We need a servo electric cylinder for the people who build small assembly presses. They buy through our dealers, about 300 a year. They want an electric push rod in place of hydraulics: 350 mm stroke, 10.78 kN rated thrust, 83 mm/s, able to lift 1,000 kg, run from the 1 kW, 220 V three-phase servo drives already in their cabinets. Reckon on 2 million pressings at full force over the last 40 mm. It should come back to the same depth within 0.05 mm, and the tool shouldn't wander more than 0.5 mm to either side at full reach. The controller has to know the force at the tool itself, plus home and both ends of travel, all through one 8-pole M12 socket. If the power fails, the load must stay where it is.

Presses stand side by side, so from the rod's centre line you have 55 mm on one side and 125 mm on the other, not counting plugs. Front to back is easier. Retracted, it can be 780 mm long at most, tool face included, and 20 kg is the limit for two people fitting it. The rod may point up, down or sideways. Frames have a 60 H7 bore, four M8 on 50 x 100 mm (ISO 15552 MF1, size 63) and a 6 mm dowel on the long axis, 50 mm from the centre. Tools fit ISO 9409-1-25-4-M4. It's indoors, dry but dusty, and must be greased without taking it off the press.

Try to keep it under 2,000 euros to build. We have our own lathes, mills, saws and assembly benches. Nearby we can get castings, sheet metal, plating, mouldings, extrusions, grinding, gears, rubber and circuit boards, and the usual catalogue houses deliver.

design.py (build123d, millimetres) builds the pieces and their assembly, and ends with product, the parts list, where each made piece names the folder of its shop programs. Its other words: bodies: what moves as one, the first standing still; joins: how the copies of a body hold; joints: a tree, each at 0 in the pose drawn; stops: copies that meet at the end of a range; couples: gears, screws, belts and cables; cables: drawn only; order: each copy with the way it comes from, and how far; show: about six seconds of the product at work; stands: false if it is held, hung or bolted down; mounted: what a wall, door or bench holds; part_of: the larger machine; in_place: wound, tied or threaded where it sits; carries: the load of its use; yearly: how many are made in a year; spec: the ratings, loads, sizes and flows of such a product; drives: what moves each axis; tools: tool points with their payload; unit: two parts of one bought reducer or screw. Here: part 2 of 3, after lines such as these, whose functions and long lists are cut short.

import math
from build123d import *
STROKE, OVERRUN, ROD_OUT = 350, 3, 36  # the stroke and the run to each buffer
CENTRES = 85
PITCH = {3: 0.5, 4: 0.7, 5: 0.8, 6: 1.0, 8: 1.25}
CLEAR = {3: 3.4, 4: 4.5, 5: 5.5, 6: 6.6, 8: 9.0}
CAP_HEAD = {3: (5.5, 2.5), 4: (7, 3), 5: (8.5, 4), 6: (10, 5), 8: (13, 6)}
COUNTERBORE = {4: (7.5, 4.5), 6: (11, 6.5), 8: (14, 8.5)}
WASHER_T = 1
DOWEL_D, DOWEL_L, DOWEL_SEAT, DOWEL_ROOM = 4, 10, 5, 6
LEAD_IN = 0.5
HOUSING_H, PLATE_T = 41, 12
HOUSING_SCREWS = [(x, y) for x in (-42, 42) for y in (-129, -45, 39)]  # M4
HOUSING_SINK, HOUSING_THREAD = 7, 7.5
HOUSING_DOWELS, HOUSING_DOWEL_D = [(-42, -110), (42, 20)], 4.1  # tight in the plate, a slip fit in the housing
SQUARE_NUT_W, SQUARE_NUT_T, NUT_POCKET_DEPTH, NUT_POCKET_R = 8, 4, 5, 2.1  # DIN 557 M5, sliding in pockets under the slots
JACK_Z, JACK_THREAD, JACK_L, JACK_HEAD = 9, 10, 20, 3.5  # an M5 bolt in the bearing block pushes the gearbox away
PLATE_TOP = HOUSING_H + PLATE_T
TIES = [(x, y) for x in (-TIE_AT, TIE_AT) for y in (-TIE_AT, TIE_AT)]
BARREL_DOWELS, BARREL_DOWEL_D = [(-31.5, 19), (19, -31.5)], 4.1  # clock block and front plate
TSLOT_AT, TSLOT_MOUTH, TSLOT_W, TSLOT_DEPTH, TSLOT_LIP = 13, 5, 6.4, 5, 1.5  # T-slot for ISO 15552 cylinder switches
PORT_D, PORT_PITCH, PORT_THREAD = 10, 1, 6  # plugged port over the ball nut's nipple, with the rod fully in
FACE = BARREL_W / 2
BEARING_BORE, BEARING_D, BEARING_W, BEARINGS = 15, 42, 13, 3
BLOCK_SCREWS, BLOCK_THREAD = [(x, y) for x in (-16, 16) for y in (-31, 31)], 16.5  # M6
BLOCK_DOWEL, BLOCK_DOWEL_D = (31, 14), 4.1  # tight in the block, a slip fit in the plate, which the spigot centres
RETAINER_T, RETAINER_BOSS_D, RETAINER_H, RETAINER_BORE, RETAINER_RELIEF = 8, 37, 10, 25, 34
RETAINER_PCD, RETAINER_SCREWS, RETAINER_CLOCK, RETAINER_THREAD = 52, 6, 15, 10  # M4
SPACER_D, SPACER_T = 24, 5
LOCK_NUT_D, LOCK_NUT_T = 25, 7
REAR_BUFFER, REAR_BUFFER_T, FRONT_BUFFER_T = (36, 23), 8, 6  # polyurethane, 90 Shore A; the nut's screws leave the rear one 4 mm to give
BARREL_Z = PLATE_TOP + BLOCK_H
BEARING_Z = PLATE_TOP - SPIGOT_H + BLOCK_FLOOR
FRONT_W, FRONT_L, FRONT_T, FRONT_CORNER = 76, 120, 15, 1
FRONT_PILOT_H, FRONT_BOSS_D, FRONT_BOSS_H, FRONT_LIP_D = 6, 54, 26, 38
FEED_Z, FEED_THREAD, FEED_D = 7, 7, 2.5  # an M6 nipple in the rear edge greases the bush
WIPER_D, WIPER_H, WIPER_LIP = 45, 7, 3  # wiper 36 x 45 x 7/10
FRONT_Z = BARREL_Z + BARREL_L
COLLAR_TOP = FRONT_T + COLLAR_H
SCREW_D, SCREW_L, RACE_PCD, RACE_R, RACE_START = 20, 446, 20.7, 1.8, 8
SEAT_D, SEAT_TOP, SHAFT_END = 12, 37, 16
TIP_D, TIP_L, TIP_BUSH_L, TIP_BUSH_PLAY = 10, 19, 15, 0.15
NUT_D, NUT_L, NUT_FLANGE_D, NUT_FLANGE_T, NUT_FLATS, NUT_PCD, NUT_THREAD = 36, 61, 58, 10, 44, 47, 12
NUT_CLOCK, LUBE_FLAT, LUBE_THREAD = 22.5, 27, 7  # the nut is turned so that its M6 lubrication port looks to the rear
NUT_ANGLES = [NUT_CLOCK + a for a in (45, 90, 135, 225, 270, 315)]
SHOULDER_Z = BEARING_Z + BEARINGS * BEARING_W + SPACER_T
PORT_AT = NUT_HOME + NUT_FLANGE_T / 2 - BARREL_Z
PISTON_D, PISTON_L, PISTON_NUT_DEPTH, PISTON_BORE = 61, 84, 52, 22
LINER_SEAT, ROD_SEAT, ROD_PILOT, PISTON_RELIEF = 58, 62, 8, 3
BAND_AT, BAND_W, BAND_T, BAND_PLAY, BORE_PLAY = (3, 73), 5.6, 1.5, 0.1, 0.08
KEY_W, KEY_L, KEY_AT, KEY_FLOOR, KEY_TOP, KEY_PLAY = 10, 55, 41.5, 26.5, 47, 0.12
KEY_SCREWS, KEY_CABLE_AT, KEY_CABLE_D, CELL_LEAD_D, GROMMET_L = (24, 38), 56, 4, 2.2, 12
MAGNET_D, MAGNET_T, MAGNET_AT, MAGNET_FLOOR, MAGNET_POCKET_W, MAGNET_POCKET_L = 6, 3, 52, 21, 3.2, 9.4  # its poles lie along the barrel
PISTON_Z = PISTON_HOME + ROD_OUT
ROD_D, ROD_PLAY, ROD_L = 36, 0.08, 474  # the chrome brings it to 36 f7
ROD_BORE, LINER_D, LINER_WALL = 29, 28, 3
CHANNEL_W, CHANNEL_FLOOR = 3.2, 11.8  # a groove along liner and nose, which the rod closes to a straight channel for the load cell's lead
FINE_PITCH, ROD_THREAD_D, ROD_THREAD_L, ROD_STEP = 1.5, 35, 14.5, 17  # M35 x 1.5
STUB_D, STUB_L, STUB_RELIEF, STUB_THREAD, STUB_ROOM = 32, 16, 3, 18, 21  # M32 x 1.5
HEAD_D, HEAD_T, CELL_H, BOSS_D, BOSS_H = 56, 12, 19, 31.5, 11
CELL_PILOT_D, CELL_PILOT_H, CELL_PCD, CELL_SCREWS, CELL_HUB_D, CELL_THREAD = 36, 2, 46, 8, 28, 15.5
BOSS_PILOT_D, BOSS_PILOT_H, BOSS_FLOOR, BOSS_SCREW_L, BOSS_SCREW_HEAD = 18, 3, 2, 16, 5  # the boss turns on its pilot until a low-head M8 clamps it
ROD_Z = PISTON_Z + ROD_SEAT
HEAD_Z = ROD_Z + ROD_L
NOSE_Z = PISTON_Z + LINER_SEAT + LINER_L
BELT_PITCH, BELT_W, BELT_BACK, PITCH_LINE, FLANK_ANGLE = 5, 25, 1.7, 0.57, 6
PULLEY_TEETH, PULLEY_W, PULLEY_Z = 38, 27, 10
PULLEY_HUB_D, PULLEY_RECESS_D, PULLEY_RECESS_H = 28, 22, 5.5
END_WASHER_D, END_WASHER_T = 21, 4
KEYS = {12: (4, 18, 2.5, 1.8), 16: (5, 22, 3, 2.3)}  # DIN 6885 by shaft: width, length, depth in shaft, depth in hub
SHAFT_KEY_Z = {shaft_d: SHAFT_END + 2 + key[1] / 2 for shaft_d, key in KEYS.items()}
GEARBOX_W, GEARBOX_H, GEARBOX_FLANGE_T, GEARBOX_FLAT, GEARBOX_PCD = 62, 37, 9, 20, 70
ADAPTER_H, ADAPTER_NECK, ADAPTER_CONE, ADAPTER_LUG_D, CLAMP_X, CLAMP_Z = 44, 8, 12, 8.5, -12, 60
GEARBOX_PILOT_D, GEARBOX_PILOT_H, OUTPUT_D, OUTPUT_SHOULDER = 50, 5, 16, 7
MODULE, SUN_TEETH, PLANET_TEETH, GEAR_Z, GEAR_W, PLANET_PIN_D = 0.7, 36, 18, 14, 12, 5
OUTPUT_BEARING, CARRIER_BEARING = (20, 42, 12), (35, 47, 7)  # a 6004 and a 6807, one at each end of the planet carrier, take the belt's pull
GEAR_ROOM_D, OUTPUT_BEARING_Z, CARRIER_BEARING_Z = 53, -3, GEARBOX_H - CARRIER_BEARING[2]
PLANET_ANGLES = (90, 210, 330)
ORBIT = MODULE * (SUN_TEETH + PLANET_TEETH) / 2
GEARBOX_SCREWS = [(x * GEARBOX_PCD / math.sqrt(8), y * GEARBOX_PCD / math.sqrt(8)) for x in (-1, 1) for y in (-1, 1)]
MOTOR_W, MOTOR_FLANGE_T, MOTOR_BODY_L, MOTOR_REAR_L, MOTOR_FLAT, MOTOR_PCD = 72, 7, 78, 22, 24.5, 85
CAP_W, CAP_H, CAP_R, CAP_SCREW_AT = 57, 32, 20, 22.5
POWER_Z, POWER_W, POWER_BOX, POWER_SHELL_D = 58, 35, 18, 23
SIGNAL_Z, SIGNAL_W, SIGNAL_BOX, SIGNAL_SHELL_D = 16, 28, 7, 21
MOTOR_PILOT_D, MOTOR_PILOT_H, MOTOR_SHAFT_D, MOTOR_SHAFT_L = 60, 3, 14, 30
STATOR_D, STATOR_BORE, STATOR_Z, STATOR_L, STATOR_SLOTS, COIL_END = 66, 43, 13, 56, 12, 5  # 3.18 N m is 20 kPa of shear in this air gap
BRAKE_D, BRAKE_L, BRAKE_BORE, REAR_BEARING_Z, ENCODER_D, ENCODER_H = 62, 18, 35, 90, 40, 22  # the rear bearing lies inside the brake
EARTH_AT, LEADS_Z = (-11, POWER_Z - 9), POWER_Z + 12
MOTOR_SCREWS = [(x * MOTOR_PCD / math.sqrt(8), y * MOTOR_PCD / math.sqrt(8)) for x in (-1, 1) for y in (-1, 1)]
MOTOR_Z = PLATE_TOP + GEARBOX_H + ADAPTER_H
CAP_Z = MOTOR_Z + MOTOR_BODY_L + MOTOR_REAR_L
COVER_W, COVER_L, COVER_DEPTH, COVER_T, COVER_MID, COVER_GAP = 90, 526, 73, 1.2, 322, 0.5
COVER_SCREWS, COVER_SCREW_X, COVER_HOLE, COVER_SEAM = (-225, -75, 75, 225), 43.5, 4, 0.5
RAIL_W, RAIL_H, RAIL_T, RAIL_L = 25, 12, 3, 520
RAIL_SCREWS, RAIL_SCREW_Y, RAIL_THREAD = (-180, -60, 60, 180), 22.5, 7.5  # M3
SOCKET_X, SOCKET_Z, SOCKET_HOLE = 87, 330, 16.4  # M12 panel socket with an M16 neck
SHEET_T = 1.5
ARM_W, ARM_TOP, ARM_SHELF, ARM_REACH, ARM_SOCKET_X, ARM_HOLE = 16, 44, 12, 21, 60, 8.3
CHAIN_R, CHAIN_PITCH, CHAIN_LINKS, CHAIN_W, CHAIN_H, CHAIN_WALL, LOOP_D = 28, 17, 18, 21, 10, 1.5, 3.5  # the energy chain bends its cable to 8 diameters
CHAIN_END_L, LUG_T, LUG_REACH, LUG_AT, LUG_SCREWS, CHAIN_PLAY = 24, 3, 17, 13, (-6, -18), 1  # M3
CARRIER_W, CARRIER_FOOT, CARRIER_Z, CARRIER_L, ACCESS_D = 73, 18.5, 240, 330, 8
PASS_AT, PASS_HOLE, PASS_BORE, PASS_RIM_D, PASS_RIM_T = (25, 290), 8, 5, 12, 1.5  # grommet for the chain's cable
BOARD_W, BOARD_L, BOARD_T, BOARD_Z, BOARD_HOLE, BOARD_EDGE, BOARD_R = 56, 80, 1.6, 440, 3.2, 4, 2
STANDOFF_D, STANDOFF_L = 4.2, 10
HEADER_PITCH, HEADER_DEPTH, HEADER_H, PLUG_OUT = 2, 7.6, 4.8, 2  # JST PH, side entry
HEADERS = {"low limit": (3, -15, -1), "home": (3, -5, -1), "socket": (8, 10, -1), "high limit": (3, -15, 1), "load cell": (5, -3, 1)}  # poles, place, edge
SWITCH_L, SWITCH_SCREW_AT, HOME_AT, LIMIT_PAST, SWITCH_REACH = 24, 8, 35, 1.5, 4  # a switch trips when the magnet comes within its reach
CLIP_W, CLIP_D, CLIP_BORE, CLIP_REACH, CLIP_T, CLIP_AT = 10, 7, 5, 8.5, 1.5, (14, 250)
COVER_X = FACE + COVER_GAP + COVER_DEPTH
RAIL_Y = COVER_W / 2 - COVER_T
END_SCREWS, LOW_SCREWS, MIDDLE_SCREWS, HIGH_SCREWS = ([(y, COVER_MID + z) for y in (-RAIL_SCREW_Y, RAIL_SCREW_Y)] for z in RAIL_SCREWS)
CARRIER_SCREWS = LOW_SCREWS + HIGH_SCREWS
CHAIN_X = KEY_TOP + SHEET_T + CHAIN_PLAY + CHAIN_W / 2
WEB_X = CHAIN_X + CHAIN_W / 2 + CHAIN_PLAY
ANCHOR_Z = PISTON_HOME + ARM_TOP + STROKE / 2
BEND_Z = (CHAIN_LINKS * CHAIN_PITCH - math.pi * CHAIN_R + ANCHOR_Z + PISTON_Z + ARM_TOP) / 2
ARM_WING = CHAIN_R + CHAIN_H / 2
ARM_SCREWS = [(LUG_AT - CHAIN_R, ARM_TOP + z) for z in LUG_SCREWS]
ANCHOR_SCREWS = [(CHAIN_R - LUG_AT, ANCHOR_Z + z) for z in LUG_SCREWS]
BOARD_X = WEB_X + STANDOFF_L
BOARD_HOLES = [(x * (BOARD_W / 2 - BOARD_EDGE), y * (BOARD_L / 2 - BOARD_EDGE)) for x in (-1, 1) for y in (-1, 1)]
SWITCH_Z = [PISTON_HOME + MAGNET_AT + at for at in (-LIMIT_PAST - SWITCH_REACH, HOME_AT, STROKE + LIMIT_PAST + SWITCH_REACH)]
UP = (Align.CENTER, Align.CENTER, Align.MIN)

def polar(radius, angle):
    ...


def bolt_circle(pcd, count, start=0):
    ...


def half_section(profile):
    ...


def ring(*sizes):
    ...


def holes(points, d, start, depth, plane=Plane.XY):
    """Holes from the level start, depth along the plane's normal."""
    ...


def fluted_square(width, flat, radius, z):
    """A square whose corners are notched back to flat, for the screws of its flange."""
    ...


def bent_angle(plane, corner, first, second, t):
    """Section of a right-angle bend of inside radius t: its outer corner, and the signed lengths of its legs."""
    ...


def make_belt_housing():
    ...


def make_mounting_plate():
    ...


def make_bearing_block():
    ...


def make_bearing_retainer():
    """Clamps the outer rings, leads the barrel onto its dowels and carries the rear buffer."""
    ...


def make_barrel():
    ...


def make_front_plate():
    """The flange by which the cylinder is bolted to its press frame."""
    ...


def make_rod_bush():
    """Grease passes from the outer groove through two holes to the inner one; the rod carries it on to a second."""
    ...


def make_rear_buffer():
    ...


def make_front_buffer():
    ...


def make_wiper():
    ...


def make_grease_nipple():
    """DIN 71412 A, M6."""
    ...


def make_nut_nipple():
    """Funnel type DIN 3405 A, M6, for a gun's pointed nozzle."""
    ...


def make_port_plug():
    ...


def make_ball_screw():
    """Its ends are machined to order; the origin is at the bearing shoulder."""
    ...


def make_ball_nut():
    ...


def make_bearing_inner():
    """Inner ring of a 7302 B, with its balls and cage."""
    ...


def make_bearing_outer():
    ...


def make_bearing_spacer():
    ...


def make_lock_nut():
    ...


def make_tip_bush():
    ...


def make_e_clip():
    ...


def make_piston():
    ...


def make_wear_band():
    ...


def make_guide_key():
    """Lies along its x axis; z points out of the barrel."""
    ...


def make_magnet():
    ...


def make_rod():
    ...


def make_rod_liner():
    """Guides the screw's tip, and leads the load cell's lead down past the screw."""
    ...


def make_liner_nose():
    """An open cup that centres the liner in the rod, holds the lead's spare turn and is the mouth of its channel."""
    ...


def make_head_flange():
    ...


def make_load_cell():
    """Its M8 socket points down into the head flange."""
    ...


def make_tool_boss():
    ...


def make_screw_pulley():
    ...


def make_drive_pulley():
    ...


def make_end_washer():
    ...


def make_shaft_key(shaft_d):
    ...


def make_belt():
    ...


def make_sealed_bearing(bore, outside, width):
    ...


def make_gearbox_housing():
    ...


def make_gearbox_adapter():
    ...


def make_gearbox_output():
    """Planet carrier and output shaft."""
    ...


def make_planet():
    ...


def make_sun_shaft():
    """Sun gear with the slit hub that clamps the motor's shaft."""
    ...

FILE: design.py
# ---------------------------------------------------------------- servo motor, the origin on its flange

def make_motor_body():
    with BuildPart() as body:
        with BuildSketch() as flange:
            Rectangle(MOTOR_W, MOTOR_W)
            chamfer(flange.vertices(), 2)
        extrude(amount=MOTOR_FLANGE_T)
        extrude(fluted_square(MOTOR_W, MOTOR_FLAT, 3, MOTOR_FLANGE_T), MOTOR_BODY_L - MOTOR_FLANGE_T)
        chamfer(body.faces().sort_by(Axis.Z)[-1].outer_wire().edges(), 0.4)
        revolve(half_section([(0, 0), (MOTOR_PILOT_D - 0.03, 0), (MOTOR_PILOT_D - 0.03, -MOTOR_PILOT_H, LEAD_IN), (0, -MOTOR_PILOT_H)]))
        revolve(half_section([(0, -MOTOR_PILOT_H), (15.1, -MOTOR_PILOT_H), (15.1, 0), (35, 0), (35, 11), (41, 11), (41, MOTOR_FLANGE_T), (STATOR_D, MOTOR_FLANGE_T),
                              (STATOR_D, MOTOR_BODY_L), (0, MOTOR_BODY_L)]), mode=Mode.SUBTRACT)
        holes(MOTOR_SCREWS, CLEAR[5], 0, MOTOR_FLANGE_T)
        with BuildSketch(Plane.XZ):
            with Locations((0, LEADS_Z)):
                SlotOverall(16, 6)
        extrude(amount=MOTOR_W, mode=Mode.SUBTRACT)
        holes([EARTH_AT], 3, MOTOR_W / 2, -4.1, Plane.XZ)
    return body.part


def make_motor_rear():
    """Rear end shield, round the brake."""
    boss = REAR_BEARING_Z - MOTOR_BODY_L
    with BuildPart() as rear:
        extrude(fluted_square(MOTOR_W, MOTOR_FLAT, 3, 0), MOTOR_REAR_L)
        chamfer(rear.faces().sort_by(Axis.Z)[-1].outer_wire().edges(), 0.8)
        revolve(half_section([(0, 0), (STATOR_D, 0), (STATOR_D, BRAKE_L), (BRAKE_BORE - 1, BRAKE_L), (BRAKE_BORE - 1, boss), (28, boss), (28, boss + 8), (14, boss + 8),
                              (14, MOTOR_REAR_L), (0, MOTOR_REAR_L)]), mode=Mode.SUBTRACT)
    return rear.part


def stator_slots(z):
    with BuildSketch(Plane.XY.offset(z)) as slots:
        with PolarLocations((STATOR_D + STATOR_BORE) / 4 - 0.5, STATOR_SLOTS):
            Trapezoid(9, 7.5, 75, rotation=90)
    return slots.sketch


def make_motor_stator():
    with BuildPart() as stator:
        revolve(ring(STATOR_D, STATOR_BORE, STATOR_Z, STATOR_Z + STATOR_L))
        extrude(stator_slots(STATOR_Z), STATOR_L, mode=Mode.SUBTRACT)
    return stator.part


def make_motor_winding():
    with BuildPart() as winding:
        extrude(stator_slots(STATOR_Z), STATOR_L)
        for z in (STATOR_Z - COIL_END, STATOR_Z + STATOR_L):
            revolve(ring(STATOR_D - 5, STATOR_BORE + 2, z, z + COIL_END, 1))
    return winding.part


def make_motor_rotor():
    """Shaft with the magnets and the brake's disc."""
    rear, magnets, disc = REAR_BEARING_Z - 0.05, STATOR_BORE - 1, MOTOR_BODY_L + 2.2
    with BuildPart() as rotor:
        revolve(half_section([(0, -MOTOR_SHAFT_L), (MOTOR_SHAFT_D, -MOTOR_SHAFT_L, LEAD_IN), (MOTOR_SHAFT_D, -MOTOR_PILOT_H), (14.96, -MOTOR_PILOT_H), (14.96, 11.05), (18, 11.05), (18, STATOR_Z),
                              (magnets, STATOR_Z), (magnets, STATOR_Z + STATOR_L), (18, STATOR_Z + STATOR_L), (18, disc), (BRAKE_D - 10, disc), (BRAKE_D - 10, disc + 2.6),
                              (15, disc + 2.6), (15, rear), (11.96, rear), (11.96, rear + 10), (8, rear + 10), (8, rear + 26), (0, rear + 26)]))
    return rotor.part


def make_motor_brake():
    with BuildPart() as brake:
        revolve(half_section([(BRAKE_BORE, 0), (BRAKE_D, 0), (BRAKE_D, BRAKE_L), (BRAKE_BORE, BRAKE_L), (BRAKE_BORE, 5), (BRAKE_D - 8, 5), (BRAKE_D - 8, 2), (BRAKE_BORE, 2)]))
    return brake.part


def make_motor_encoder():
    with BuildPart() as encoder:
        revolve(half_section([(8.2, 0), (ENCODER_D, 0), (ENCODER_D, ENCODER_H, 1), (0, ENCODER_H), (0, ENCODER_H - 4), (8.2, ENCODER_H - 4)]))
    return encoder.part


def make_motor_cap():
    screws = [(x, y) for x in (-CAP_SCREW_AT, CAP_SCREW_AT) for y in (-CAP_SCREW_AT, CAP_SCREW_AT)]
    with BuildPart() as cap:
        with BuildSketch():
            RectangleRounded(CAP_W, CAP_W, CAP_R)
        extrude(amount=CAP_H)
        fillet(cap.faces().sort_by(Axis.Z)[-1].edges(), 2)
        with BuildSketch(Plane.XZ):
            with Locations((0, SIGNAL_Z)):
                RectangleRounded(SIGNAL_W + 1, SIGNAL_W + 1, 3)
        extrude(amount=CAP_W / 2 + SIGNAL_BOX)
        # Four screws stand in scallops at the corners
        holes(screws, 8, 3, CAP_H)
        with Locations(*screws):
            Cylinder(4, 3, align=UP)
            Cylinder(CAP_HEAD[3][0] / 2, 7, align=UP)
        with BuildSketch(Plane.XY.offset(5)):
            with Locations(*screws):
                RegularPolygon(CAP_HEAD[3][1] / 2, 6, major_radius=False)
        extrude(amount=2, mode=Mode.SUBTRACT)
        holes([(0, 0)], CAP_W - 6, 0, CAP_H - 3)
        holes([(0, SIGNAL_Z)], SIGNAL_SHELL_D - 2, 0, CAP_W, Plane.XZ)
    return cap.part


def make_power_box():
    """The box on the motor's side that carries the power socket; z points away from the motor."""
    with BuildPart() as box:
        with BuildSketch():
            RectangleRounded(POWER_W, POWER_W, 5)
        extrude(amount=POWER_BOX)
        with BuildSketch():
            RectangleRounded(POWER_W - 5, POWER_W - 5, 3)
        extrude(amount=POWER_BOX - 3, mode=Mode.SUBTRACT)
        holes([(0, 0)], POWER_SHELL_D - 2, 0, POWER_BOX)
    return box.part


def make_earth_stud():
    """Screw with the ring lug of the earth wire."""
    with BuildPart() as stud:
        revolve(half_section([(0, -3.5), (3, -3.5), (3, 0), (6.5, 0), (6.5, 1), (5.5, 1), (5.5, 3, LEAD_IN), (0, 3)]))
    return stud.part


def make_round_socket(width, shell, pins):
    """MIL-C-5015 box receptacle: square flange, four screws, threaded shell with its key, pins."""
    with BuildPart() as socket:
        with BuildSketch():
            RectangleRounded(width, width, 3)
        extrude(amount=2.5)
        Cylinder(shell / 2, 13, align=UP)
        holes([(0, 0)], shell - 3, 4, 9)
        with Locations((0, shell / 2 - 1.6)):
            Box(2, 1.6, 13, align=UP)
        with PolarLocations(shell / 4, pins):
            Cylinder(0.8, 10, align=UP)
        with GridLocations(width - 7, width - 7, 2, 2):
            Cylinder(2.3, 4, align=UP)
        with Locations((0, 0, -3)):
            Cylinder(shell / 2 - 2, 3, align=UP)
    return socket.part


# ---------------------------------------------------------------- side cover, switches and wiring

def make_side_cover():
    """A tray with its web on z = 0 and its length along x; the corner seams stay open by a hair."""
    t, half_l, half_w = COVER_T, COVER_L / 2, COVER_W / 2
    with BuildPart() as cover:
        Box(COVER_L - 4 * t, COVER_W - 4 * t, t, align=UP)
        for side in (-1, 1):
            extrude(bent_angle(Plane.YZ, (side * half_w, 0), -side * 3 * t, 3 * t, t), half_l - 2 * t, both=True)
            extrude(bent_angle(Plane.XZ, (side * half_l, 0), -side * 3 * t, 3 * t, t), half_w - 2 * t, both=True)
            with Locations((0, side * (half_w - t / 2), 2 * t)):
                Box(COVER_L, t, COVER_DEPTH - 2 * t, align=UP)
            with Locations((side * (half_l - t / 2), 0, 2 * t)):
                Box(t, COVER_W - 2 * (t + COVER_SEAM), COVER_DEPTH - 2 * t, align=UP)
        holes([(x, COVER_X - COVER_SCREW_X) for x in COVER_SCREWS], COVER_HOLE, -half_w, COVER_W, Plane.XZ)
        holes([(SOCKET_Z - COVER_MID, COVER_X - SOCKET_X)], SOCKET_HOLE, 0, -half_w, Plane.XZ)
    return cover.part


def make_cover_rail():
    """An angle with its heel on the z axis."""
    with BuildPart() as rail:
        with BuildSketch():
            Rectangle(RAIL_T, RAIL_W, align=Align.MIN)
            Rectangle(RAIL_H, RAIL_T, align=Align.MIN)
        extrude(amount=RAIL_L / 2, both=True)
        holes([(RAIL_Y - RAIL_SCREW_Y, z) for z in RAIL_SCREWS], CLEAR[3], 0, RAIL_T, Plane.YZ)
        holes([(COVER_SCREW_X - FACE, z) for z in COVER_SCREWS], 3, 0, -RAIL_T, Plane.XZ)
    return rail.part


def make_cable_arm():
    """Rides on the guide key, holds the socket of the load cell's lead and draws the energy chain; heights are the piston's."""
    with BuildPart() as arm:
        extrude(bent_angle(Plane.XZ, (0, ARM_SHELF), ARM_REACH, ARM_TOP - ARM_SHELF, SHEET_T), ARM_W / 2, both=True)
        with Locations((0, 0, ARM_TOP)):
            Box(SHEET_T, ARM_WING, CHAIN_END_L, align=(Align.MIN, Align.MAX, Align.MAX))
        holes([(0, z) for z in KEY_SCREWS], CLEAR[4], 0, SHEET_T, Plane.YZ)
        holes(ARM_SCREWS, 3, 0, SHEET_T, Plane.YZ)
        holes([(ARM_SOCKET_X - KEY_TOP, 0)], ARM_HOLE, ARM_SHELF, SHEET_T)
    return arm.part


def make_board_carrier():
    """A channel that stands on both rails: inside it is the energy chain's trough, whichever way the cylinder is mounted, and outside it carries the board. Places are the assembly's."""
    t, foot, half, start = SHEET_T, FACE + RAIL_T, CARRIER_W / 2, Plane.XY.offset(CARRIER_Z)
    middle = (WEB_X + t - foot) / 2
    with BuildPart() as carrier:
        for side in (-1, 1):
            extrude(bent_angle(start, (foot, side * half), middle, -side * CARRIER_FOOT, t), CARRIER_L, dir=(0, 0, 1))
            extrude(bent_angle(start, (WEB_X + t, side * half), -middle, -side * half, t), CARRIER_L, dir=(0, 0, 1))
        holes(CARRIER_SCREWS, CLEAR[3], foot, t, Plane.YZ)
        # The feet are notched round the rails' middle screws
        with Locations((foot, 0, MIDDLE_SCREWS[0][1])):
            Box(t, 2 * RAIL_SCREW_Y + ACCESS_D, ACCESS_D, align=(Align.MIN, Align.CENTER, Align.CENTER), mode=Mode.SUBTRACT)
        for places, d in ((CARRIER_SCREWS, ACCESS_D), ([(y, BOARD_Z + z) for y, z in BOARD_HOLES], STANDOFF_D), ([*ANCHOR_SCREWS, CLIP_AT], 3), ([PASS_AT], PASS_HOLE)):
            holes(places, d, WEB_X, t, Plane.YZ)
    return carrier.part


def make_chain_end():
    """End bracket of the energy chain, whose throat clamps the cable; the origin is on its pin, and y points into the loop."""
    with BuildPart() as end:
        Box(CHAIN_W, CHAIN_H, CHAIN_END_L, align=(Align.CENTER, Align.CENTER, Align.MAX))
        with Locations((-CHAIN_W / 2 - CHAIN_PLAY, -CHAIN_H / 2, 0)):
            Box(LUG_T, LUG_REACH + CHAIN_H / 2, CHAIN_END_L, align=(Align.MIN, Align.MIN, Align.MAX))
        Box(CHAIN_W - 2 * (LUG_T - CHAIN_PLAY), CHAIN_H - 2 * CHAIN_WALL, CHAIN_END_L / 2, align=(Align.CENTER, Align.CENTER, Align.MAX), mode=Mode.SUBTRACT)
        holes([(0, 0)], LOOP_D, 0, -CHAIN_END_L)
        holes([(LUG_AT, z) for z in LUG_SCREWS], CLEAR[3], 0, -CHAIN_W, Plane.YZ)
    return end.part


def make_chain_bend():
    """The five links that lie in the bend; the origin is its centre."""
    links, inside = 5, CHAIN_W - 2 * (LUG_T - CHAIN_PLAY)
    with BuildPart() as bend:
        with BuildSketch():
            with Locations((0, CHAIN_R)):
                Rectangle(CHAIN_W, CHAIN_H)
                Rectangle(inside, CHAIN_H - 2 * CHAIN_WALL, mode=Mode.SUBTRACT)
        revolve(axis=Axis.X, revolution_arc=180)
        with Locations(*[Rot(180 * k / links, 0, 0) * Pos(0, CHAIN_R) for k in range(1, links)]):
            Box(inside, 2 * CHAIN_H, CHAIN_PITCH / 2, mode=Mode.SUBTRACT)
    return bend.part


def make_junction_board():
    with BuildPart() as board:
        with BuildSketch():
            RectangleRounded(BOARD_W, BOARD_L, BOARD_R)
        extrude(amount=BOARD_T)
        holes(BOARD_HOLES, BOARD_HOLE, 0, BOARD_T)
    return board.part


def make_header(poles):
    """JST PH side-entry header: its mouth is on y = 0 and faces -y."""
    width = HEADER_PITCH * (poles + 1)
    with BuildPart() as header:
        Box(width, HEADER_DEPTH, HEADER_H, align=(Align.CENTER, Align.MIN, Align.MIN))
        with Locations((0, 0, 0.5)):
            Box(width - 1, 5, HEADER_H - 1, align=(Align.CENTER, Align.MIN, Align.MIN), mode=Mode.SUBTRACT)
            Box(2, 4, HEADER_H, align=(Align.CENTER, Align.MIN, Align.MIN), mode=Mode.SUBTRACT)
    return header.part


def make_plug(poles):
    """JST PH housing, with the rib that keys it."""
    with BuildPart() as plug:
        with Locations((0, -PLUG_OUT, 0.5)):
            Box(HEADER_PITCH * (poles + 1) - 0.96, 5 + PLUG_OUT, HEADER_H - 1, align=(Align.CENTER, Align.MIN, Align.MIN))
            Box(1.8, 3.5 + PLUG_OUT, HEADER_H - 0.5, align=(Align.CENTER, Align.MIN, Align.MIN))
    return plug.part


def make_switch():
    """T-slot switch; the origin is on the barrel's face, at the sensing point."""
    with BuildPart() as switch:
        with BuildSketch():
            Rectangle(TSLOT_LIP, TSLOT_MOUTH - 0.4, align=(Align.MAX, Align.CENTER))
            with Locations((-TSLOT_LIP, 0)):
                RectangleRounded(TSLOT_DEPTH - TSLOT_LIP - 0.4, TSLOT_W - 0.4, 0.5, align=(Align.MAX, Align.CENTER))
        extrude(amount=SWITCH_L / 2, both=True)
        holes([(0, -SWITCH_SCREW_AT)], 3, 0, -TSLOT_DEPTH, Plane.YZ)
    return switch.part


def make_panel_socket(neck, nose, flats):
    """Round sensor socket: its collar bears on z = 0, its neck passes the panel toward -z."""
    with BuildPart() as socket:
        revolve(half_section([(0, -9), (neck, -9, LEAD_IN), (neck, 0), (nose, 0), (nose, 10, LEAD_IN), (nose - 2.5, 10), (nose - 2.5, 4), (0, 4)]))
        with BuildSketch():
            RegularPolygon(flats / 2, 6, major_radius=False)
        extrude(amount=3)
    return socket.part


def make_round_plug():
    """Moulded M8 plug; its nut is on z = 0."""
    with BuildPart() as plug:
        revolve(half_section([(8, 0), (10, 0), (10, 9), (9, 9), (9, 18), (6.5, 24), (0, 24), (0, 6), (8, 6)]))
    return plug.part


def make_lead_clip():
    """P-clip; the origin is under its screw."""
    with BuildPart() as clip:
        with BuildSketch():
            with Locations((0, -CLIP_D / 2)):
                Rectangle(CLIP_T, CLIP_REACH + CLIP_D / 2, align=Align.MIN)
            with Locations((CLIP_D / 2, CLIP_REACH)):
                Circle(CLIP_D / 2)
                Circle(CLIP_BORE / 2, mode=Mode.SUBTRACT)
        extrude(amount=CLIP_W / 2, both=True)
        holes([(0, 0)], CLEAR[3], 0, CLIP_T, Plane.YZ)
    return clip.part


def make_pass_grommet():
    """The sheet lies between z = 0 and its thickness."""
    low, high = -PASS_RIM_T, SHEET_T + PASS_RIM_T
    with BuildPart() as grommet:
        revolve(half_section([(PASS_BORE, low, LEAD_IN), (PASS_RIM_D, low, 1), (PASS_RIM_D, 0), (PASS_HOLE + 0.1, 0), (PASS_HOLE + 0.1, SHEET_T), (PASS_RIM_D, SHEET_T), (PASS_RIM_D, high, 1),
                              (PASS_BORE, high, LEAD_IN)]))
    return grommet.part


# ---------------------------------------------------------------- fasteners

def hex_socket(flats, z):
    with BuildSketch(Plane.XY.offset(z)) as socket:
        RegularPolygon(flats / 2, 6, major_radius=False)
    return socket.sketch


def make_cap_screw(d, length, low_head=None):
    (head, flats), high = CAP_HEAD[d], low_head or d
    with BuildPart() as screw:
        revolve(half_section([(0, -length), (d, -length, d / 10), (d, 0), (head, 0), (head, high, d / 10), (0, high)]))
        extrude(hex_socket(flats, high), -0.55 * high, mode=Mode.SUBTRACT)
    return screw.part


def make_jack_screw():
    """ISO 4017, M5."""
    with BuildPart() as screw:
        extrude(hex_socket(8, 0), JACK_HEAD)
        revolve(half_section([(0, -JACK_L), (5, -JACK_L, 0.6), (5, 0), (0, 0)]))
    return screw.part


def make_square_nut():
    with BuildPart() as nut:
        Box(SQUARE_NUT_W, SQUARE_NUT_W, SQUARE_NUT_T, align=UP)
        holes([(0, 0)], 5, 0, SQUARE_NUT_T)
    return nut.part


def make_button_screw(length):
    """ISO 7380, M3."""
    with BuildPart() as screw:
        with BuildSketch(Plane.XZ):
            with BuildLine():
                Polyline((1.3, 1.65), (0, 1.65), (0, -length), (1.15, -length), (1.5, 0.35 - length), (1.5, 0), (2.85, 0), (2.85, 0.25))
                RadiusArc((2.85, 0.25), (1.3, 1.65), -3)
            make_face()
        revolve()
        extrude(hex_socket(2, 1.65), -1, mode=Mode.SUBTRACT)
    return screw.part


def make_set_screw(d, length):
    with BuildPart() as screw:
        revolve(half_section([(0, -length), (d, -length, 0.12 * d), (d, 0), (0, 0)]))
        extrude(hex_socket(d / 2, 0), -0.4 * length, mode=Mode.SUBTRACT)
    return screw.part


def make_thin_nut(d, flats, t):
    with BuildPart() as nut:
        extrude(hex_socket(flats, 0), t)
        holes([(0, 0)], d, 0, t)
    return nut.part


def make_sleeve(outside, bore, length):
    with BuildPart() as sleeve:
        revolve(ring(outside, bore, 0, length))
    return sleeve.part


def make_dowel():
    with BuildPart() as dowel:
        revolve(half_section([(0, 0), (DOWEL_D, 0, 0.4), (DOWEL_D, DOWEL_L, 0.4), (0, DOWEL_L)]))
    return dowel.part


# ---------------------------------------------------------------- assembly

DOWN, TO_RIGHT, TO_LEFT, TO_FRONT, TO_BACK = Rot(180, 0, 0), Rot(0, 90, 0), Rot(0, -90, 0), Rot(90, 0, 0), Rot(-90, 0, 0)
GEARBOX, MOTOR, PISTON = Pos(0, -CENTRES, PLATE_TOP), Pos(0, -CENTRES, MOTOR_Z), Pos(0, 0, PISTON_Z)
BOARD = Pos(BOARD_X, 0, BOARD_Z) * Plane.YZ.location
CELL_Z = HEAD_Z + HEAD_T
END_WASHER_Z = PULLEY_Z + PULLEY_RECESS_H - END_WASHER_T
SHELF_Z = PISTON_Z + ARM_SHELF


def header_place(name):
    _, x, edge = HEADERS[name]
    return BOARD * Pos(x, edge * BOARD_L / 2, BOARD_T) * Rot(0, 0, 90 + 90 * edge)


if __name__ == "__main__":
    inner_ring, outer_ring, chain_end, square_nut = make_bearing_inner(), make_bearing_outer(), make_chain_end(), make_square_nut()
    end_washer, planet, band = make_end_washer(), make_planet(), make_wear_band()
    rail, switch, dowel = make_cover_rail(), make_switch(), make_dowel()
    switch_header, switch_plug, switch_screw = make_header(3), make_plug(3), make_set_screw(3, 5)
    round_plug, long_button = make_round_plug(), make_button_screw(10)
    washer, standoff, button = make_sleeve(10, 5.3, WASHER_T), make_sleeve(STANDOFF_D, 3, STANDOFF_L), make_button_screw(6)
    cap = {size: make_cap_screw(*size) for size in ((3, 8), (4, 12), (4, 20), (4, 30), (4, 40), (5, 12), (5, 16), (5, 20), (6, 20), (8, 25), (8, 45))}
    switch_leads = ("low limit", "home", "high limit")

    assembly = Compound(children=[
        Pos(0, 0, 0) * make_belt_housing(),  # Belt housing-1
        Pos(0, 0, HOUSING_H) * make_mounting_plate(),  # Mounting plate-1
        Pos(0, 0, PLATE_TOP) * make_bearing_block(),  # Bearing block-1
        Pos(0, 0, BARREL_Z) * make_bearing_retainer(),  # Bearing retainer-1
        Pos(0, 0, BARREL_Z) * make_barrel(),  # Barrel-1
        Pos(0, 0, FRONT_Z) * make_front_plate(),  # Front plate-1
        Pos(0, 0, FRONT_Z - FRONT_BOSS_H) * make_rod_bush(),  # Rod bush-1
        Pos(0, 0, FRONT_Z + COLLAR_TOP - WIPER_H) * make_wiper(),  # Wiper-1
        Pos(0, 0, BARREL_Z + RETAINER_H) * make_rear_buffer(),  # Rear buffer-1
        Pos(0, 0, FRONT_Z - FRONT_BOSS_H - FRONT_BUFFER_T) * make_front_buffer(),  # Front buffer-1
        Pos(0, FRONT_L / 2, FRONT_Z + FEED_Z) * TO_BACK * make_grease_nipple(),  # Grease nipple-1
        Pos(0, FACE, BARREL_Z + PORT_AT) * TO_BACK * make_port_plug(),  # Port plug-1
        Pos(0, GEARBOX_W / 2 - CENTRES + JACK_HEAD, PLATE_TOP + JACK_Z) * TO_FRONT * make_jack_screw(),  # Jack screw-1
        Pos(0, -FACE, PLATE_TOP + JACK_Z) * TO_FRONT * make_thin_nut(5, 8, 2.5),  # Jack nut-1
        *[Pos(x, y, HOUSING_SINK) * DOWN * cap[4, 40] for x, y in HOUSING_SCREWS],  # Housing screw
        *[Pos(x, y, HOUSING_H + COUNTERBORE[6][1]) * DOWN * cap[6, 20] for x, y in BLOCK_SCREWS],  # Plate screw
        *[Pos(x, y, PLATE_TOP + COUNTERBORE[8][1]) * DOWN * cap[8, 45] for x, y in TIES],  # Barrel screw
        *[Pos(x, y, FRONT_Z + FRONT_T - COUNTERBORE[8][1]) * cap[8, 25] for x, y in TIES],  # Front screw
        *[Pos(x, y, BARREL_Z + RETAINER_T - COUNTERBORE[4][1]) * cap[4, 12] for x, y in bolt_circle(RETAINER_PCD, RETAINER_SCREWS, RETAINER_CLOCK)],  # Retainer screw
        *[Pos(x, y, HOUSING_H - DOWEL_SEAT) * dowel for x, y in HOUSING_DOWELS],  # Dowel
        Pos(*BLOCK_DOWEL, PLATE_TOP - DOWEL_SEAT) * dowel,  # Dowel-3
        *[Pos(x, y, z - DOWEL_SEAT) * dowel for z in (BARREL_Z, FRONT_Z) for x, y in BARREL_DOWELS],  # Dowel

        Pos(0, 0, SHOULDER_Z) * make_ball_screw(),  # Ball screw-1
        *[Pos(0, 0, BEARING_Z + k * BEARING_W) * inner_ring for k in range(BEARINGS)],  # Bearing inner ring
        *[Pos(0, 0, BEARING_Z + k * BEARING_W) * outer_ring for k in range(BEARINGS)],  # Bearing outer ring
        Pos(0, 0, SHOULDER_Z - SPACER_T) * make_bearing_spacer(),  # Bearing spacer-1
        Pos(0, 0, BEARING_Z - LOCK_NUT_T) * make_lock_nut(),  # Lock nut-1
        Pos(0, 0, SHOULDER_Z + SCREW_L) * make_tip_bush(),  # Tip bush-1
        Pos(0, 0, SHOULDER_Z + SCREW_L + TIP_BUSH_L + 0.1) * make_e_clip(),  # Tip clip-1

        PISTON * Pos(0, 0, -NUT_FLANGE_T) * make_ball_nut(),  # Ball nut-1
        PISTON * Pos(0, LUBE_FLAT, -NUT_FLANGE_T / 2) * TO_BACK * make_nut_nipple(),  # Nut nipple-1
        PISTON * make_piston(),  # Piston-1
        *[PISTON * Pos(*polar(NUT_PCD / 2, a), -NUT_FLANGE_T) * DOWN * cap[6, 20] for a in NUT_ANGLES],  # Nut screw
        *[PISTON * Pos(0, 0, z + BAND_PLAY / 2) * Rot(0, 0, 180) * band for z in BAND_AT],  # Wear band
        PISTON * Pos(MAGNET_FLOOR + MAGNET_D / 2, TSLOT_AT, MAGNET_AT - MAGNET_T / 2) * make_magnet(),  # Magnet-1
        PISTON * Pos(KEY_FLOOR, 0, KEY_AT) * TO_RIGHT * Rot(0, 0, 180) * make_guide_key(),  # Guide key-1
        PISTON * Pos(KEY_TOP - GROMMET_L, 0, KEY_CABLE_AT) * TO_RIGHT * make_sleeve(KEY_CABLE_D + 0.1, CELL_LEAD_D + 0.1, GROMMET_L),  # Lead grommet-1
        PISTON * Pos(KEY_TOP, 0, 0) * make_cable_arm(),  # Cable arm-1
        *[PISTON * Pos(KEY_TOP + SHEET_T, 0, z) * TO_RIGHT * cap[4, 30] for z in KEY_SCREWS],  # Key screw
        Pos(ARM_SOCKET_X, 0, SHELF_Z) * DOWN * make_panel_socket(8, 8, 10),  # Arm socket-1
        Pos(ARM_SOCKET_X, 0, SHELF_Z + SHEET_T) * make_thin_nut(8, 10, 2.5),  # Arm socket nut-1
        Pos(ARM_SOCKET_X, 0, SHELF_Z - 4) * DOWN * round_plug,  # Loop plug-1
        PISTON * Pos(0, 0, LINER_SEAT) * make_rod_liner(),  # Rod liner-1
        Pos(0, 0, NOSE_Z) * make_liner_nose(),  # Liner nose-1
        Pos(0, 0, ROD_Z) * make_rod(),  # Rod-1
        Pos(0, 0, HEAD_Z) * make_head_flange(),  # Head flange-1
        Pos(0, 0, CELL_Z) * make_load_cell(),  # Load cell-1
        Pos(0, 0, CELL_Z) * DOWN * round_plug,  # Rod plug-1
        *[Pos(x, y, CELL_Z + CELL_H - 1 - COUNTERBORE[4][1]) * cap[4, 20] for x, y in bolt_circle(CELL_PCD, CELL_SCREWS)],  # Cell screw
        Pos(0, 0, CELL_Z + CELL_H) * make_tool_boss(),  # Tool boss-1
        Pos(0, 0, CELL_Z + CELL_H + BOSS_FLOOR) * make_cap_screw(8, BOSS_SCREW_L, BOSS_SCREW_HEAD),  # Boss screw-1

        Pos(0, 0, PULLEY_Z) * make_screw_pulley(),  # Screw pulley-1
        Pos(0, -CENTRES, PULLEY_Z) * make_drive_pulley(),  # Drive pulley-1

        Pos(SEAT_D / 2 - KEYS[SEAT_D][2], 0, SHAFT_KEY_Z[SEAT_D]) * make_shaft_key(SEAT_D),  # Screw key-1
        Pos(OUTPUT_D / 2 - KEYS[OUTPUT_D][2], -CENTRES, SHAFT_KEY_Z[OUTPUT_D]) * make_shaft_key(OUTPUT_D),  # Output key-1
        *[Pos(0, y, END_WASHER_Z) * end_washer for y in (0, -CENTRES)],  # End washer
        *[Pos(0, y, END_WASHER_Z) * DOWN * cap[5, 12] for y in (0, -CENTRES)],  # Pulley screw
        Pos(0, 0, PULLEY_Z + (PULLEY_W - BELT_W) / 2) * make_belt(),  # Belt-1

        GEARBOX * make_gearbox_housing(),  # Gearbox housing-1
        GEARBOX * make_gearbox_adapter(),  # Gearbox adapter-1
        GEARBOX * make_gearbox_output(),  # Gearbox output-1
        GEARBOX * make_sun_shaft(),  # Sun shaft-1
        *[GEARBOX * Rot(0, 0, a) * Pos(ORBIT, 0, GEAR_Z) * planet for a in PLANET_ANGLES],  # Planet
        GEARBOX * Pos(0, 0, OUTPUT_BEARING_Z) * make_sealed_bearing(*OUTPUT_BEARING),  # Output bearing-1
        GEARBOX * Pos(0, 0, CARRIER_BEARING_Z) * make_sealed_bearing(*CARRIER_BEARING),  # Carrier bearing-1
        GEARBOX * Pos(0, 0, 41) * make_sealed_bearing(17, 30, 7),  # Input bearing-1
        GEARBOX * Pos(CLAMP_X, -6, CLAMP_Z) * TO_FRONT * make_cap_screw(4, 16),  # Clamp screw-1
        GEARBOX * Pos(CLAMP_X, 0.5 - MOTOR_W / 2, CLAMP_Z) * TO_FRONT * make_set_screw(8, 8),  # Clamp plug-1
        *[GEARBOX * Pos(x, y, GEARBOX_FLANGE_T) * cap[5, 20] for x, y in GEARBOX_SCREWS],  # Gearbox screw
        *[Pos(x, y - CENTRES, HOUSING_H + NUT_POCKET_DEPTH - SQUARE_NUT_T) * square_nut for x, y in GEARBOX_SCREWS],  # Gearbox nut

        MOTOR * make_motor_body(),  # Motor body-1
        MOTOR * make_motor_stator(),  # Motor stator-1
        MOTOR * make_motor_winding(),  # Motor winding-1
        MOTOR * make_motor_rotor(),  # Motor rotor-1
        MOTOR * make_sealed_bearing(15, 35, 11),  # Motor front bearing-1
        MOTOR * Pos(0, 0, REAR_BEARING_Z) * make_sealed_bearing(12, 28, 8),  # Motor rear bearing-1
        MOTOR * Pos(0, 0, MOTOR_BODY_L) * make_motor_brake(),  # Motor brake-1
        MOTOR * Pos(0, 0, MOTOR_BODY_L) * make_motor_rear(),  # Motor rear shield-1
        Pos(0, -CENTRES, CAP_Z) * make_motor_encoder(),  # Motor encoder-1
        Pos(0, -CENTRES, CAP_Z) * make_motor_cap(),  # Motor cap-1
        MOTOR * Pos(0, -MOTOR_W / 2, POWER_Z) * TO_FRONT * make_power_box(),  # Power box-1
        MOTOR * Pos(0, -MOTOR_W / 2 - POWER_BOX, POWER_Z) * TO_FRONT * make_round_socket(POWER_W - 2, POWER_SHELL_D, 6),  # Power inlet-1
        Pos(0, -CENTRES - CAP_W / 2 - SIGNAL_BOX, CAP_Z + SIGNAL_Z) * TO_FRONT * make_round_socket(SIGNAL_W, SIGNAL_SHELL_D, 9),  # Encoder socket-1
        MOTOR * Pos(EARTH_AT[0], -MOTOR_W / 2, EARTH_AT[1]) * TO_FRONT * make_earth_stud(),  # Earth stud-1
        *[MOTOR * Pos(x, y, MOTOR_FLANGE_T) * washer for x, y in MOTOR_SCREWS],  # Motor washer
        *[MOTOR * Pos(x, y, MOTOR_FLANGE_T + WASHER_T) * cap[5, 16] for x, y in MOTOR_SCREWS],  # Motor screw

        Pos(COVER_X, 0, COVER_MID) * TO_LEFT * make_side_cover(),  # Side cover-1
        Pos(FACE, -RAIL_Y, COVER_MID) * rail,  # Cover rail-1
        Pos(FACE, RAIL_Y, COVER_MID) * DOWN * rail,  # Cover rail-2
        *[Pos(FACE + RAIL_T, y, z) * TO_RIGHT * cap[3, 8] for y, z in END_SCREWS + MIDDLE_SCREWS],  # Rail screw
        *[Pos(FACE + RAIL_T + SHEET_T, y, z) * TO_RIGHT * long_button for y, z in CARRIER_SCREWS],  # Carrier screw
        Pos(WEB_X + SHEET_T, *CLIP_AT) * make_lead_clip(),  # Lead clip-1
        Pos(WEB_X + SHEET_T + CLIP_T, *CLIP_AT) * TO_RIGHT * button,  # Clip screw-1
        *[Pos(COVER_SCREW_X, -COVER_W / 2, COVER_MID + z) * TO_FRONT * button for z in COVER_SCREWS],  # Cover screw
        *[Pos(COVER_SCREW_X, COVER_W / 2, COVER_MID + z) * TO_BACK * button for z in COVER_SCREWS],  # Cover screw
        Pos(SOCKET_X, COVER_W / 2, SOCKET_Z) * TO_BACK * make_panel_socket(16, 12, 18),  # Signal socket-1
        Pos(SOCKET_X, RAIL_Y, SOCKET_Z) * TO_FRONT * make_thin_nut(16, 19, 3),  # Signal socket nut-1
        Pos(0, 0, 0) * make_board_carrier(),  # Board carrier-1
        Pos(WEB_X, *PASS_AT) * TO_RIGHT * make_pass_grommet(),  # Loop grommet-1
        Pos(CHAIN_X, CHAIN_R, ANCHOR_Z) * Rot(0, 0, 180) * chain_end,  # Chain end-1
        PISTON * Pos(CHAIN_X, -CHAIN_R, ARM_TOP) * chain_end,  # Chain end-2
        Pos(CHAIN_X, 0, BEND_Z) * make_chain_bend(),  # Chain bend-1
        *[Pos(WEB_X - LUG_T, y, z) * TO_LEFT * button for y, z in ANCHOR_SCREWS],  # Chain screw
        *[PISTON * Pos(KEY_TOP + SHEET_T + LUG_T, y, z) * TO_RIGHT * button for y, z in ARM_SCREWS],  # Chain screw
        *[BOARD * Pos(x, y, -STANDOFF_L) * standoff for x, y in BOARD_HOLES],  # Standoff
        BOARD * make_junction_board(),  # Junction board-1
        *[BOARD * Pos(x, y, BOARD_T) * button for x, y in BOARD_HOLES],  # Board screw
        *[header_place(name) * switch_header for name in switch_leads],  # Switch header
        *[header_place(name) * switch_plug for name in switch_leads],  # Switch plug
        header_place("load cell") * make_header(5),  # Cell header-1
        header_place("load cell") * make_plug(5),  # Cell plug-1
        header_place("socket") * make_header(8),  # Signal header-1
        header_place("socket") * make_plug(8),  # Signal plug-1
        *[Pos(FACE, TSLOT_AT, z) * switch for z in SWITCH_Z],  # Magnetic switch
        *[Pos(FACE, TSLOT_AT, z - SWITCH_SCREW_AT) * TO_RIGHT * switch_screw for z in SWITCH_Z],  # Switch screw
    ])


# ---------------------------------------------------------------- product

def copies(name, last, first=1):
    return [f"{name}-{k}" for k in range(first, last + 1)]


def thread(male, d, pitch, start, end):
    return {"male": male, "d": d, "pitch": pitch, "from": list(start), "to": list(end)}


def axial_thread(male, d, pitch, z0, z1, x=0, y=0):
    return thread(male, d, pitch, (x, y, z0), (x, y, z1))


def made(name, material, finish, **more):
    return {name: {"folder": name.lower().replace(" ", "_"), "material": material, "finish": finish, **more}}


def bought(name, what, finish, material, grams, **more):
    return {name: {"bought": what, "finish": finish, "material": material, "grams": grams, **more}}


def standard(name, what, finish="zinc steel"):
    return {name: {"bought": what, "finish": finish}}


def put(names, way, travel):
    return {"put": names if isinstance(names, list) else [names], "from": way, "travel": travel}


def into_flutes(name, places, drop):
    """Each copy comes into its flute from the side, and then down."""
    return [{"put": [f"{name}-{k}"], "path": [[0, 0, drop], [math.copysign(25, x), 0, 0]]} for k, (x, _) in enumerate(places, 1)]


def hinge(name, on, at):
    return {"name": name, "type": "hinge", "on": on, "moves": name, "at": list(at), "axis": [0, 0, 1]}


def lead_end(name):
    """Where a lead enters its plug on the board."""
    _, x, edge = HEADERS[name]
    return [BOARD_X + BOARD_T + HEADER_H / 2, x, BOARD_Z + edge * (BOARD_L / 2 + PLUG_OUT)], [0, 0, -edge]


def through_clip(side):
    return [((CLIP_X, CLIP_Y + side * CLIP_BORE / 4, CLIP_AT[1] + z), ABOVE) for z in (-CLIP_W / 2, CLIP_W / 2)]


def on(body, *points):
    return [[body, list(at), way] for at, way in points]


def cable(d, finish, body, *points):
    return {"d": d, "finish": finish, "through": on(body, *points)}


BLUE, BLACK, GRAPHITE, MOTOR_BLACK = "#1f5fe0 paint", "#232325 paint", "#38383a paint", "#18181a paint"
ALU, STEEL = "aluminium 6061-T6", "steel C45"
SERVO = "AC servo motor 220 V 1 kW 3.18 N m 3000 rpm, with 24 V holding brake, 17-bit encoder and thermal protector"
REDUCER = "planetary gearbox 62 mm 3:1, 14 mm clamp input, 16 mm keyed output, planet carrier in bearings at both ends"
BALL_SCREW = "ball screw 20 x 5 C5, 3.5 mm balls, DIN 69051 flanged nut with 8 loaded turns and M6 lubrication port, 30 kN dynamic, ends machined"
BEARING = "angular contact ball bearing 7302 B-2RS 15 x 42 x 13, 13 kN dynamic, in a matched set of three (tandem and back to back) ground for light preload, greased for life"
CHAIN = "energy chain 10 x 21, R28, 18 links of 17 mm, with end brackets and strain relief"
ABOVE, BELOW, RIGHT, LEFT, FRONT, BACK = [0, 0, 1], [0, 0, -1], [1, 0, 0], [-1, 0, 0], [0, -1, 0], [0, 1, 0]
MOTOR_PARTS = ["Motor body-1", "Motor stator-1", "Motor winding-1", "Motor rotor-1", "Motor front bearing-1", "Motor rear bearing-1", "Motor brake-1", "Motor rear shield-1",
               "Motor encoder-1", "Motor cap-1", "Power box-1", "Power inlet-1", "Encoder socket-1", "Earth stud-1"]
GEARBOX_PARTS = ["Gearbox housing-1", "Gearbox adapter-1", "Gearbox output-1", "Sun shaft-1", "Clamp screw-1", *copies("Planet", 3), "Output bearing-1", "Carrier bearing-1", "Input bearing-1"]
RETRACTED, EXTENDED = -ROD_OUT - OVERRUN, STROKE - ROD_OUT + OVERRUN
TOOL_POINT = [0, 0, CELL_Z + CELL_H + BOSS_H]
CHANNEL_X, IN_SLOT, INLET_Y = (CHANNEL_FLOOR + ROD_BORE / 2) / 2, FACE - 3, 3 - CENTRES - MOTOR_W / 2 - POWER_BOX
LOOP_Z, PASS_R, CELL_PLUG, UNDER_BOARD = SHELF_Z - 28, WEB_X + SHEET_T / 2 - CHAIN_X, lead_end("load cell")[0], (WEB_X + SHEET_T + 3, 18)
CLIP_X, CLIP_Y, SLACK_X, SLACK_Y, SLACK_Z, SLACK_R = WEB_X + SHEET_T + CLIP_D / 2, CLIP_AT[0] + CLIP_REACH, 96, 22, SOCKET_Z - 70, 13
LEAD_Z, LEAD_R, HIGH_PLUG, OVER_TROUGH = [z + SWITCH_L / 2 for z in SWITCH_Z], 8, lead_end("high limit")[0], CARRIER_Z + CARRIER_L + 6
MOVING_RUN = [*on("rod", ((CHAIN_X, -CHAIN_R, PISTON_Z + ARM_TOP), ABOVE)), *on("chain", ((CHAIN_X, -CHAIN_R, BEND_Z), ABOVE))]
FIXED_RUN = [*on("chain", ((CHAIN_X, CHAIN_R, BEND_Z), BELOW)), *on("frame", ((CHAIN_X, CHAIN_R, ANCHOR_Z), BELOW))]

product = {
    "name": "Fold-back servo electric cylinder, 75 mm, 350 mm stroke",
    "yearly": 300,
    "pieces": {
        **made("Belt housing", ALU, BLACK),
        **made("Mounting plate", ALU, GRAPHITE),
        **made("Bearing block", ALU, BLACK),
        **made("Bearing retainer", STEEL, "blackened steel"),
        **made("Barrel", "aluminium 6063-T6", BLUE),
        **made("Front plate", ALU, GRAPHITE),
        **made("Rod bush", "phosphor bronze", "bronze"),
        **made("Rear buffer", "TPU", "amber plastic"),
        **made("Front buffer", "TPU", "amber plastic"),
        **made("Bearing spacer", STEEL, "blackened steel"),
        **made("Tip bush", "acetal (POM)", "white plastic"),
        **made("Piston", "aluminium 7075-T6", "aluminium", threads=[axial_thread(False, ROD_THREAD_D, FINE_PITCH, PISTON_L - ROD_PILOT, ROD_SEAT + PISTON_RELIEF)]),
        **made("Guide key", "phosphor bronze", "bronze"),
        **made("Cable arm", "steel DC01", "zinc steel"),
        **made("Rod liner", ALU, "aluminium"),
        **made("Liner nose", ALU, "aluminium"),
        **made("Rod", STEEL, "chrome", threads=[axial_thread(True, ROD_THREAD_D, FINE_PITCH, 0, ROD_THREAD_L), axial_thread(False, STUB_D, FINE_PITCH, ROD_L, ROD_L - STUB_THREAD)]),
        **made("Head flange", STEEL, "blackened steel", threads=[axial_thread(True, STUB_D, FINE_PITCH, -STUB_L, -STUB_RELIEF)]),
        **made("Tool boss", STEEL, "chrome"),
        **made("End washer", "mild steel S235", "zinc steel"),
        **made("Side cover", "steel DC01", BLUE),
        **made("Cover rail", "aluminium 6063-T6", BLUE),
        **made("Board carrier", "steel DC01", "zinc steel"),
        **made("Junction board", "FR4", "green plastic"),

        **bought("Ball screw", BALL_SCREW, "steel", "bearing steel 100Cr6", 1100, threads=[
            axial_thread(True, BEARING_BORE, 1, SEAT_TOP - SHOULDER_Z, BEARING_Z + 2 - SHOULDER_Z), axial_thread(False, 5, PITCH[5], SHAFT_END - SHOULDER_Z, SHAFT_END + 12 - SHOULDER_Z)]),
        **bought("Ball nut", BALL_SCREW, "steel", "case-hardening steel 16MnCr5", 400, threads=[
            thread(False, 6, PITCH[6], (0, LUBE_FLAT, NUT_FLANGE_T / 2), (0, LUBE_FLAT - LUBE_THREAD, NUT_FLANGE_T / 2))]),
        **bought("Bearing inner ring", BEARING, "steel", "bearing steel 100Cr6", 40),
        **bought("Bearing outer ring", BEARING, "steel", "bearing steel 100Cr6", 45),
        **bought("Lock nut", "self-locking bearing nut M15 x 1, 25 x 7", "blackened steel", STEEL, 17, threads=[axial_thread(False, BEARING_BORE, 1, 0, LOCK_NUT_T)]),
        **bought("Wiper", "rod wiper 36 x 45 x 7/10, metal cased", "black rubber", "rubber NBR", 12),
        **bought("Wear band", "guide tape 5.6 x 1.5, bronze-filled PTFE, cut for a 62 mm bore", "brown plastic", "PTFE", 4, flexible=True),
        **bought("Grease nipple", "grease nipple DIN 71412 A M6", "zinc steel", "steel", 3, threads=[axial_thread(True, 6, 1, 0, -5.5)]),
        **bought("Nut nipple", "funnel grease nipple DIN 3405 A M6", "zinc steel", "steel", 2, threads=[axial_thread(True, 6, 1, 0, -6)]),
        **bought("Port plug", "screw plug M10 x 1 x 6 with collar and hexagon socket", "zinc steel", "steel", 6, threads=[axial_thread(True, PORT_D, PORT_PITCH, 0, -PORT_THREAD)]),
        **bought("Boss screw", "low-head cap screw DIN 7984 M8 x 16, 10.9", "blackened steel", "bolt steel 23MnB4", 10, threads=[axial_thread(True, 8, PITCH[8], 0, -BOSS_SCREW_L)]),
        **bought("Gearbox nut", "square nut DIN 557 M5", "zinc steel", "steel", 1.4, threads=[axial_thread(False, 5, PITCH[5], 0, SQUARE_NUT_T)]),
        **bought("Load cell", "spoke load cell 20 kN 350 ohm 2 mV/V, 56 x 19, M8 socket underneath", "chrome", "alloy steel 42CrMo4", 250, threads=[
            axial_thread(False, 8, PITCH[8], CELL_H - BOSS_PILOT_H - LEAD_IN, CELL_H - CELL_THREAD), axial_thread(True, 8, 1, 0, -6)]),
        **bought("Screw pulley", "timing pulley HTD 38-5M-25 without flanges, finish-bored 12 H7 with keyway", "blackened steel", STEEL, 500),
        **bought("Drive pulley", "timing pulley HTD 38-5M-25 with flanges and hub, finish-bored 16 H7 with keyway", "blackened steel", STEEL, 570),
        **bought("Belt", "toothed belt HTD 360-5M-25", "black rubber", "rubber CR", 32),
        **bought("Screw key", "parallel key DIN 6885 A 4 x 4 x 18", "steel", STEEL, 2.2),
        **bought("Output key", "parallel key DIN 6885 A 5 x 5 x 22", "steel", STEEL, 4),

        **bought("Gearbox housing", REDUCER, "#e6e2e0 paint", "alloy steel 42CrMo4", 460),
        **bought("Gearbox adapter", REDUCER, BLACK, ALU, 380, threads=[
            *[axial_thread(False, 5, PITCH[5], GEARBOX_H + ADAPTER_H, GEARBOX_H + ADAPTER_H - 12, x, y) for x, y in MOTOR_SCREWS],
            thread(False, 8, PITCH[8], (CLAMP_X, -MOTOR_W / 2, CLAMP_Z), (CLAMP_X, 12 - MOTOR_W / 2, CLAMP_Z))]),
        **bought("Gearbox output", REDUCER, "steel", "alloy steel 42CrMo4", 205, threads=[axial_thread(False, 5, PITCH[5], SHAFT_END - PLATE_TOP, SHAFT_END + 12 - PLATE_TOP)]),
        **bought("Sun shaft", REDUCER, "steel", "case-hardening steel 16MnCr5", 175, threads=[thread(False, 4, PITCH[4], (CLAMP_X, 0.6, CLAMP_Z), (CLAMP_X, 12, CLAMP_Z))]),
        **bought("Clamp screw", REDUCER, "blackened steel", "alloy steel 42CrMo4", 2, threads=[axial_thread(True, 4, PITCH[4], 0, -16)]),
        **bought("Planet", REDUCER, "steel", "case-hardening steel 16MnCr5", 10),
        **bought("Output bearing", REDUCER, "steel", "bearing steel 100Cr6", 69),
        **bought("Carrier bearing", REDUCER, "steel", "bearing steel 100Cr6", 29),
        **bought("Input bearing", REDUCER, "steel", "bearing steel 100Cr6", 18),

        **bought("Motor body", SERVO, MOTOR_BLACK, ALU, 360),
        **bought("Motor stator", SERVO, "steel", "electrical steel M270-35A", 570),
        **bought("Motor winding", SERVO, "copper", "copper", 330),
        **bought("Motor rotor", SERVO, "steel", STEEL, 750),
        **bought("Motor front bearing", SERVO, "steel", "bearing steel 100Cr6", 45),
        **bought("Motor rear bearing", SERVO, "steel", "bearing steel 100Cr6", 22),
        **bought("Motor brake", SERVO, "zinc steel", "mild steel S235", 260),
        **bought("Motor rear shield", SERVO, MOTOR_BLACK, ALU, 130),
        **bought("Motor encoder", SERVO, "grey plastic", "PBT-GF30", 50),
        **bought("Motor cap", SERVO, "#48484b paint", "aluminium A380", 105),
        **bought("Power box", SERVO, "#48484b paint", "aluminium A380", 20),
        **bought("Earth stud", SERVO, "brass", "brass C360", 1),
        **bought("Power inlet", SERVO, "#808083 paint", "aluminium A380", 25),
        **bought("Encoder socket", SERVO, "#808083 paint", "aluminium A380", 20),

        **bought("Magnetic switch", "magnetic cylinder switch for T-slot, PNP normally closed, 24 V 100 mA, with lead", "black plastic", "PA6", 3, threads=[
            thread(False, 3, PITCH[3], (0, 0, -SWITCH_SCREW_AT), (0.4 - TSLOT_DEPTH, 0, -SWITCH_SCREW_AT))]),
        **bought("Lead clip", "P-clip 5 mm for M3", "black plastic", "PA6", 0.5),
        **bought("Lead grommet", "sleeve grommet for a 4 mm hole", "black rubber", "rubber CR", 0.2),
        **bought("Arm socket", "M8 panel socket 4 poles", "nickel", "brass C360", 7, threads=[axial_thread(True, 8, 0.5, 0, -9), axial_thread(True, 8, 1, 3, 10)]),
        **bought("Arm socket nut", "panel nut M8 x 0.5", "nickel", "brass C360", 1, threads=[axial_thread(False, 8, 0.5, 0, 2.5)]),
        **bought("Loop plug", "M8 plug 4 poles, moulded on shielded 3.5 mm chain cable", "black plastic", "PA6", 4, threads=[axial_thread(False, 8, 1, 0, 6)]),
        **bought("Rod plug", "M8 plug 4 poles, moulded on shielded 2.2 mm lead", "black plastic", "PA6", 4, threads=[axial_thread(False, 8, 1, 0, 6)]),
        **bought("Signal socket", "M12 panel socket 8 poles 30 V 2 A, with leads", "nickel", "brass C360", 20, threads=[axial_thread(True, 16, 1.5, 0, -9)]),
        **bought("Signal socket nut", "panel nut M16 x 1.5", "nickel", "brass C360", 3, threads=[axial_thread(False, 16, 1.5, 0, 3)]),
        **bought("Chain end", CHAIN, "black plastic", "PA6-GF30", 6),
        **bought("Chain bend", CHAIN, "black plastic", "PA6-GF30", 30),
        **bought("Loop grommet", "grommet 5 x 8 for 1.5 mm sheet", "black rubber", "rubber CR", 0.4),
        **bought("Switch header", "JST S3B-PH-K header", "white plastic", "PA6", 0.3),
        **bought("Switch plug", "JST PHR-3 plug", "white plastic", "PA6", 0.2),
        **bought("Cell header", "JST S5B-PH-K header", "white plastic", "PA6", 0.4),
        **bought("Cell plug", "JST PHR-5 plug", "white plastic", "PA6", 0.3),
        **bought("Signal header", "JST S8B-PH-K header", "white plastic", "PA6", 0.6),
        **bought("Signal plug", "JST PHR-8 plug", "white plastic", "PA6", 0.5),
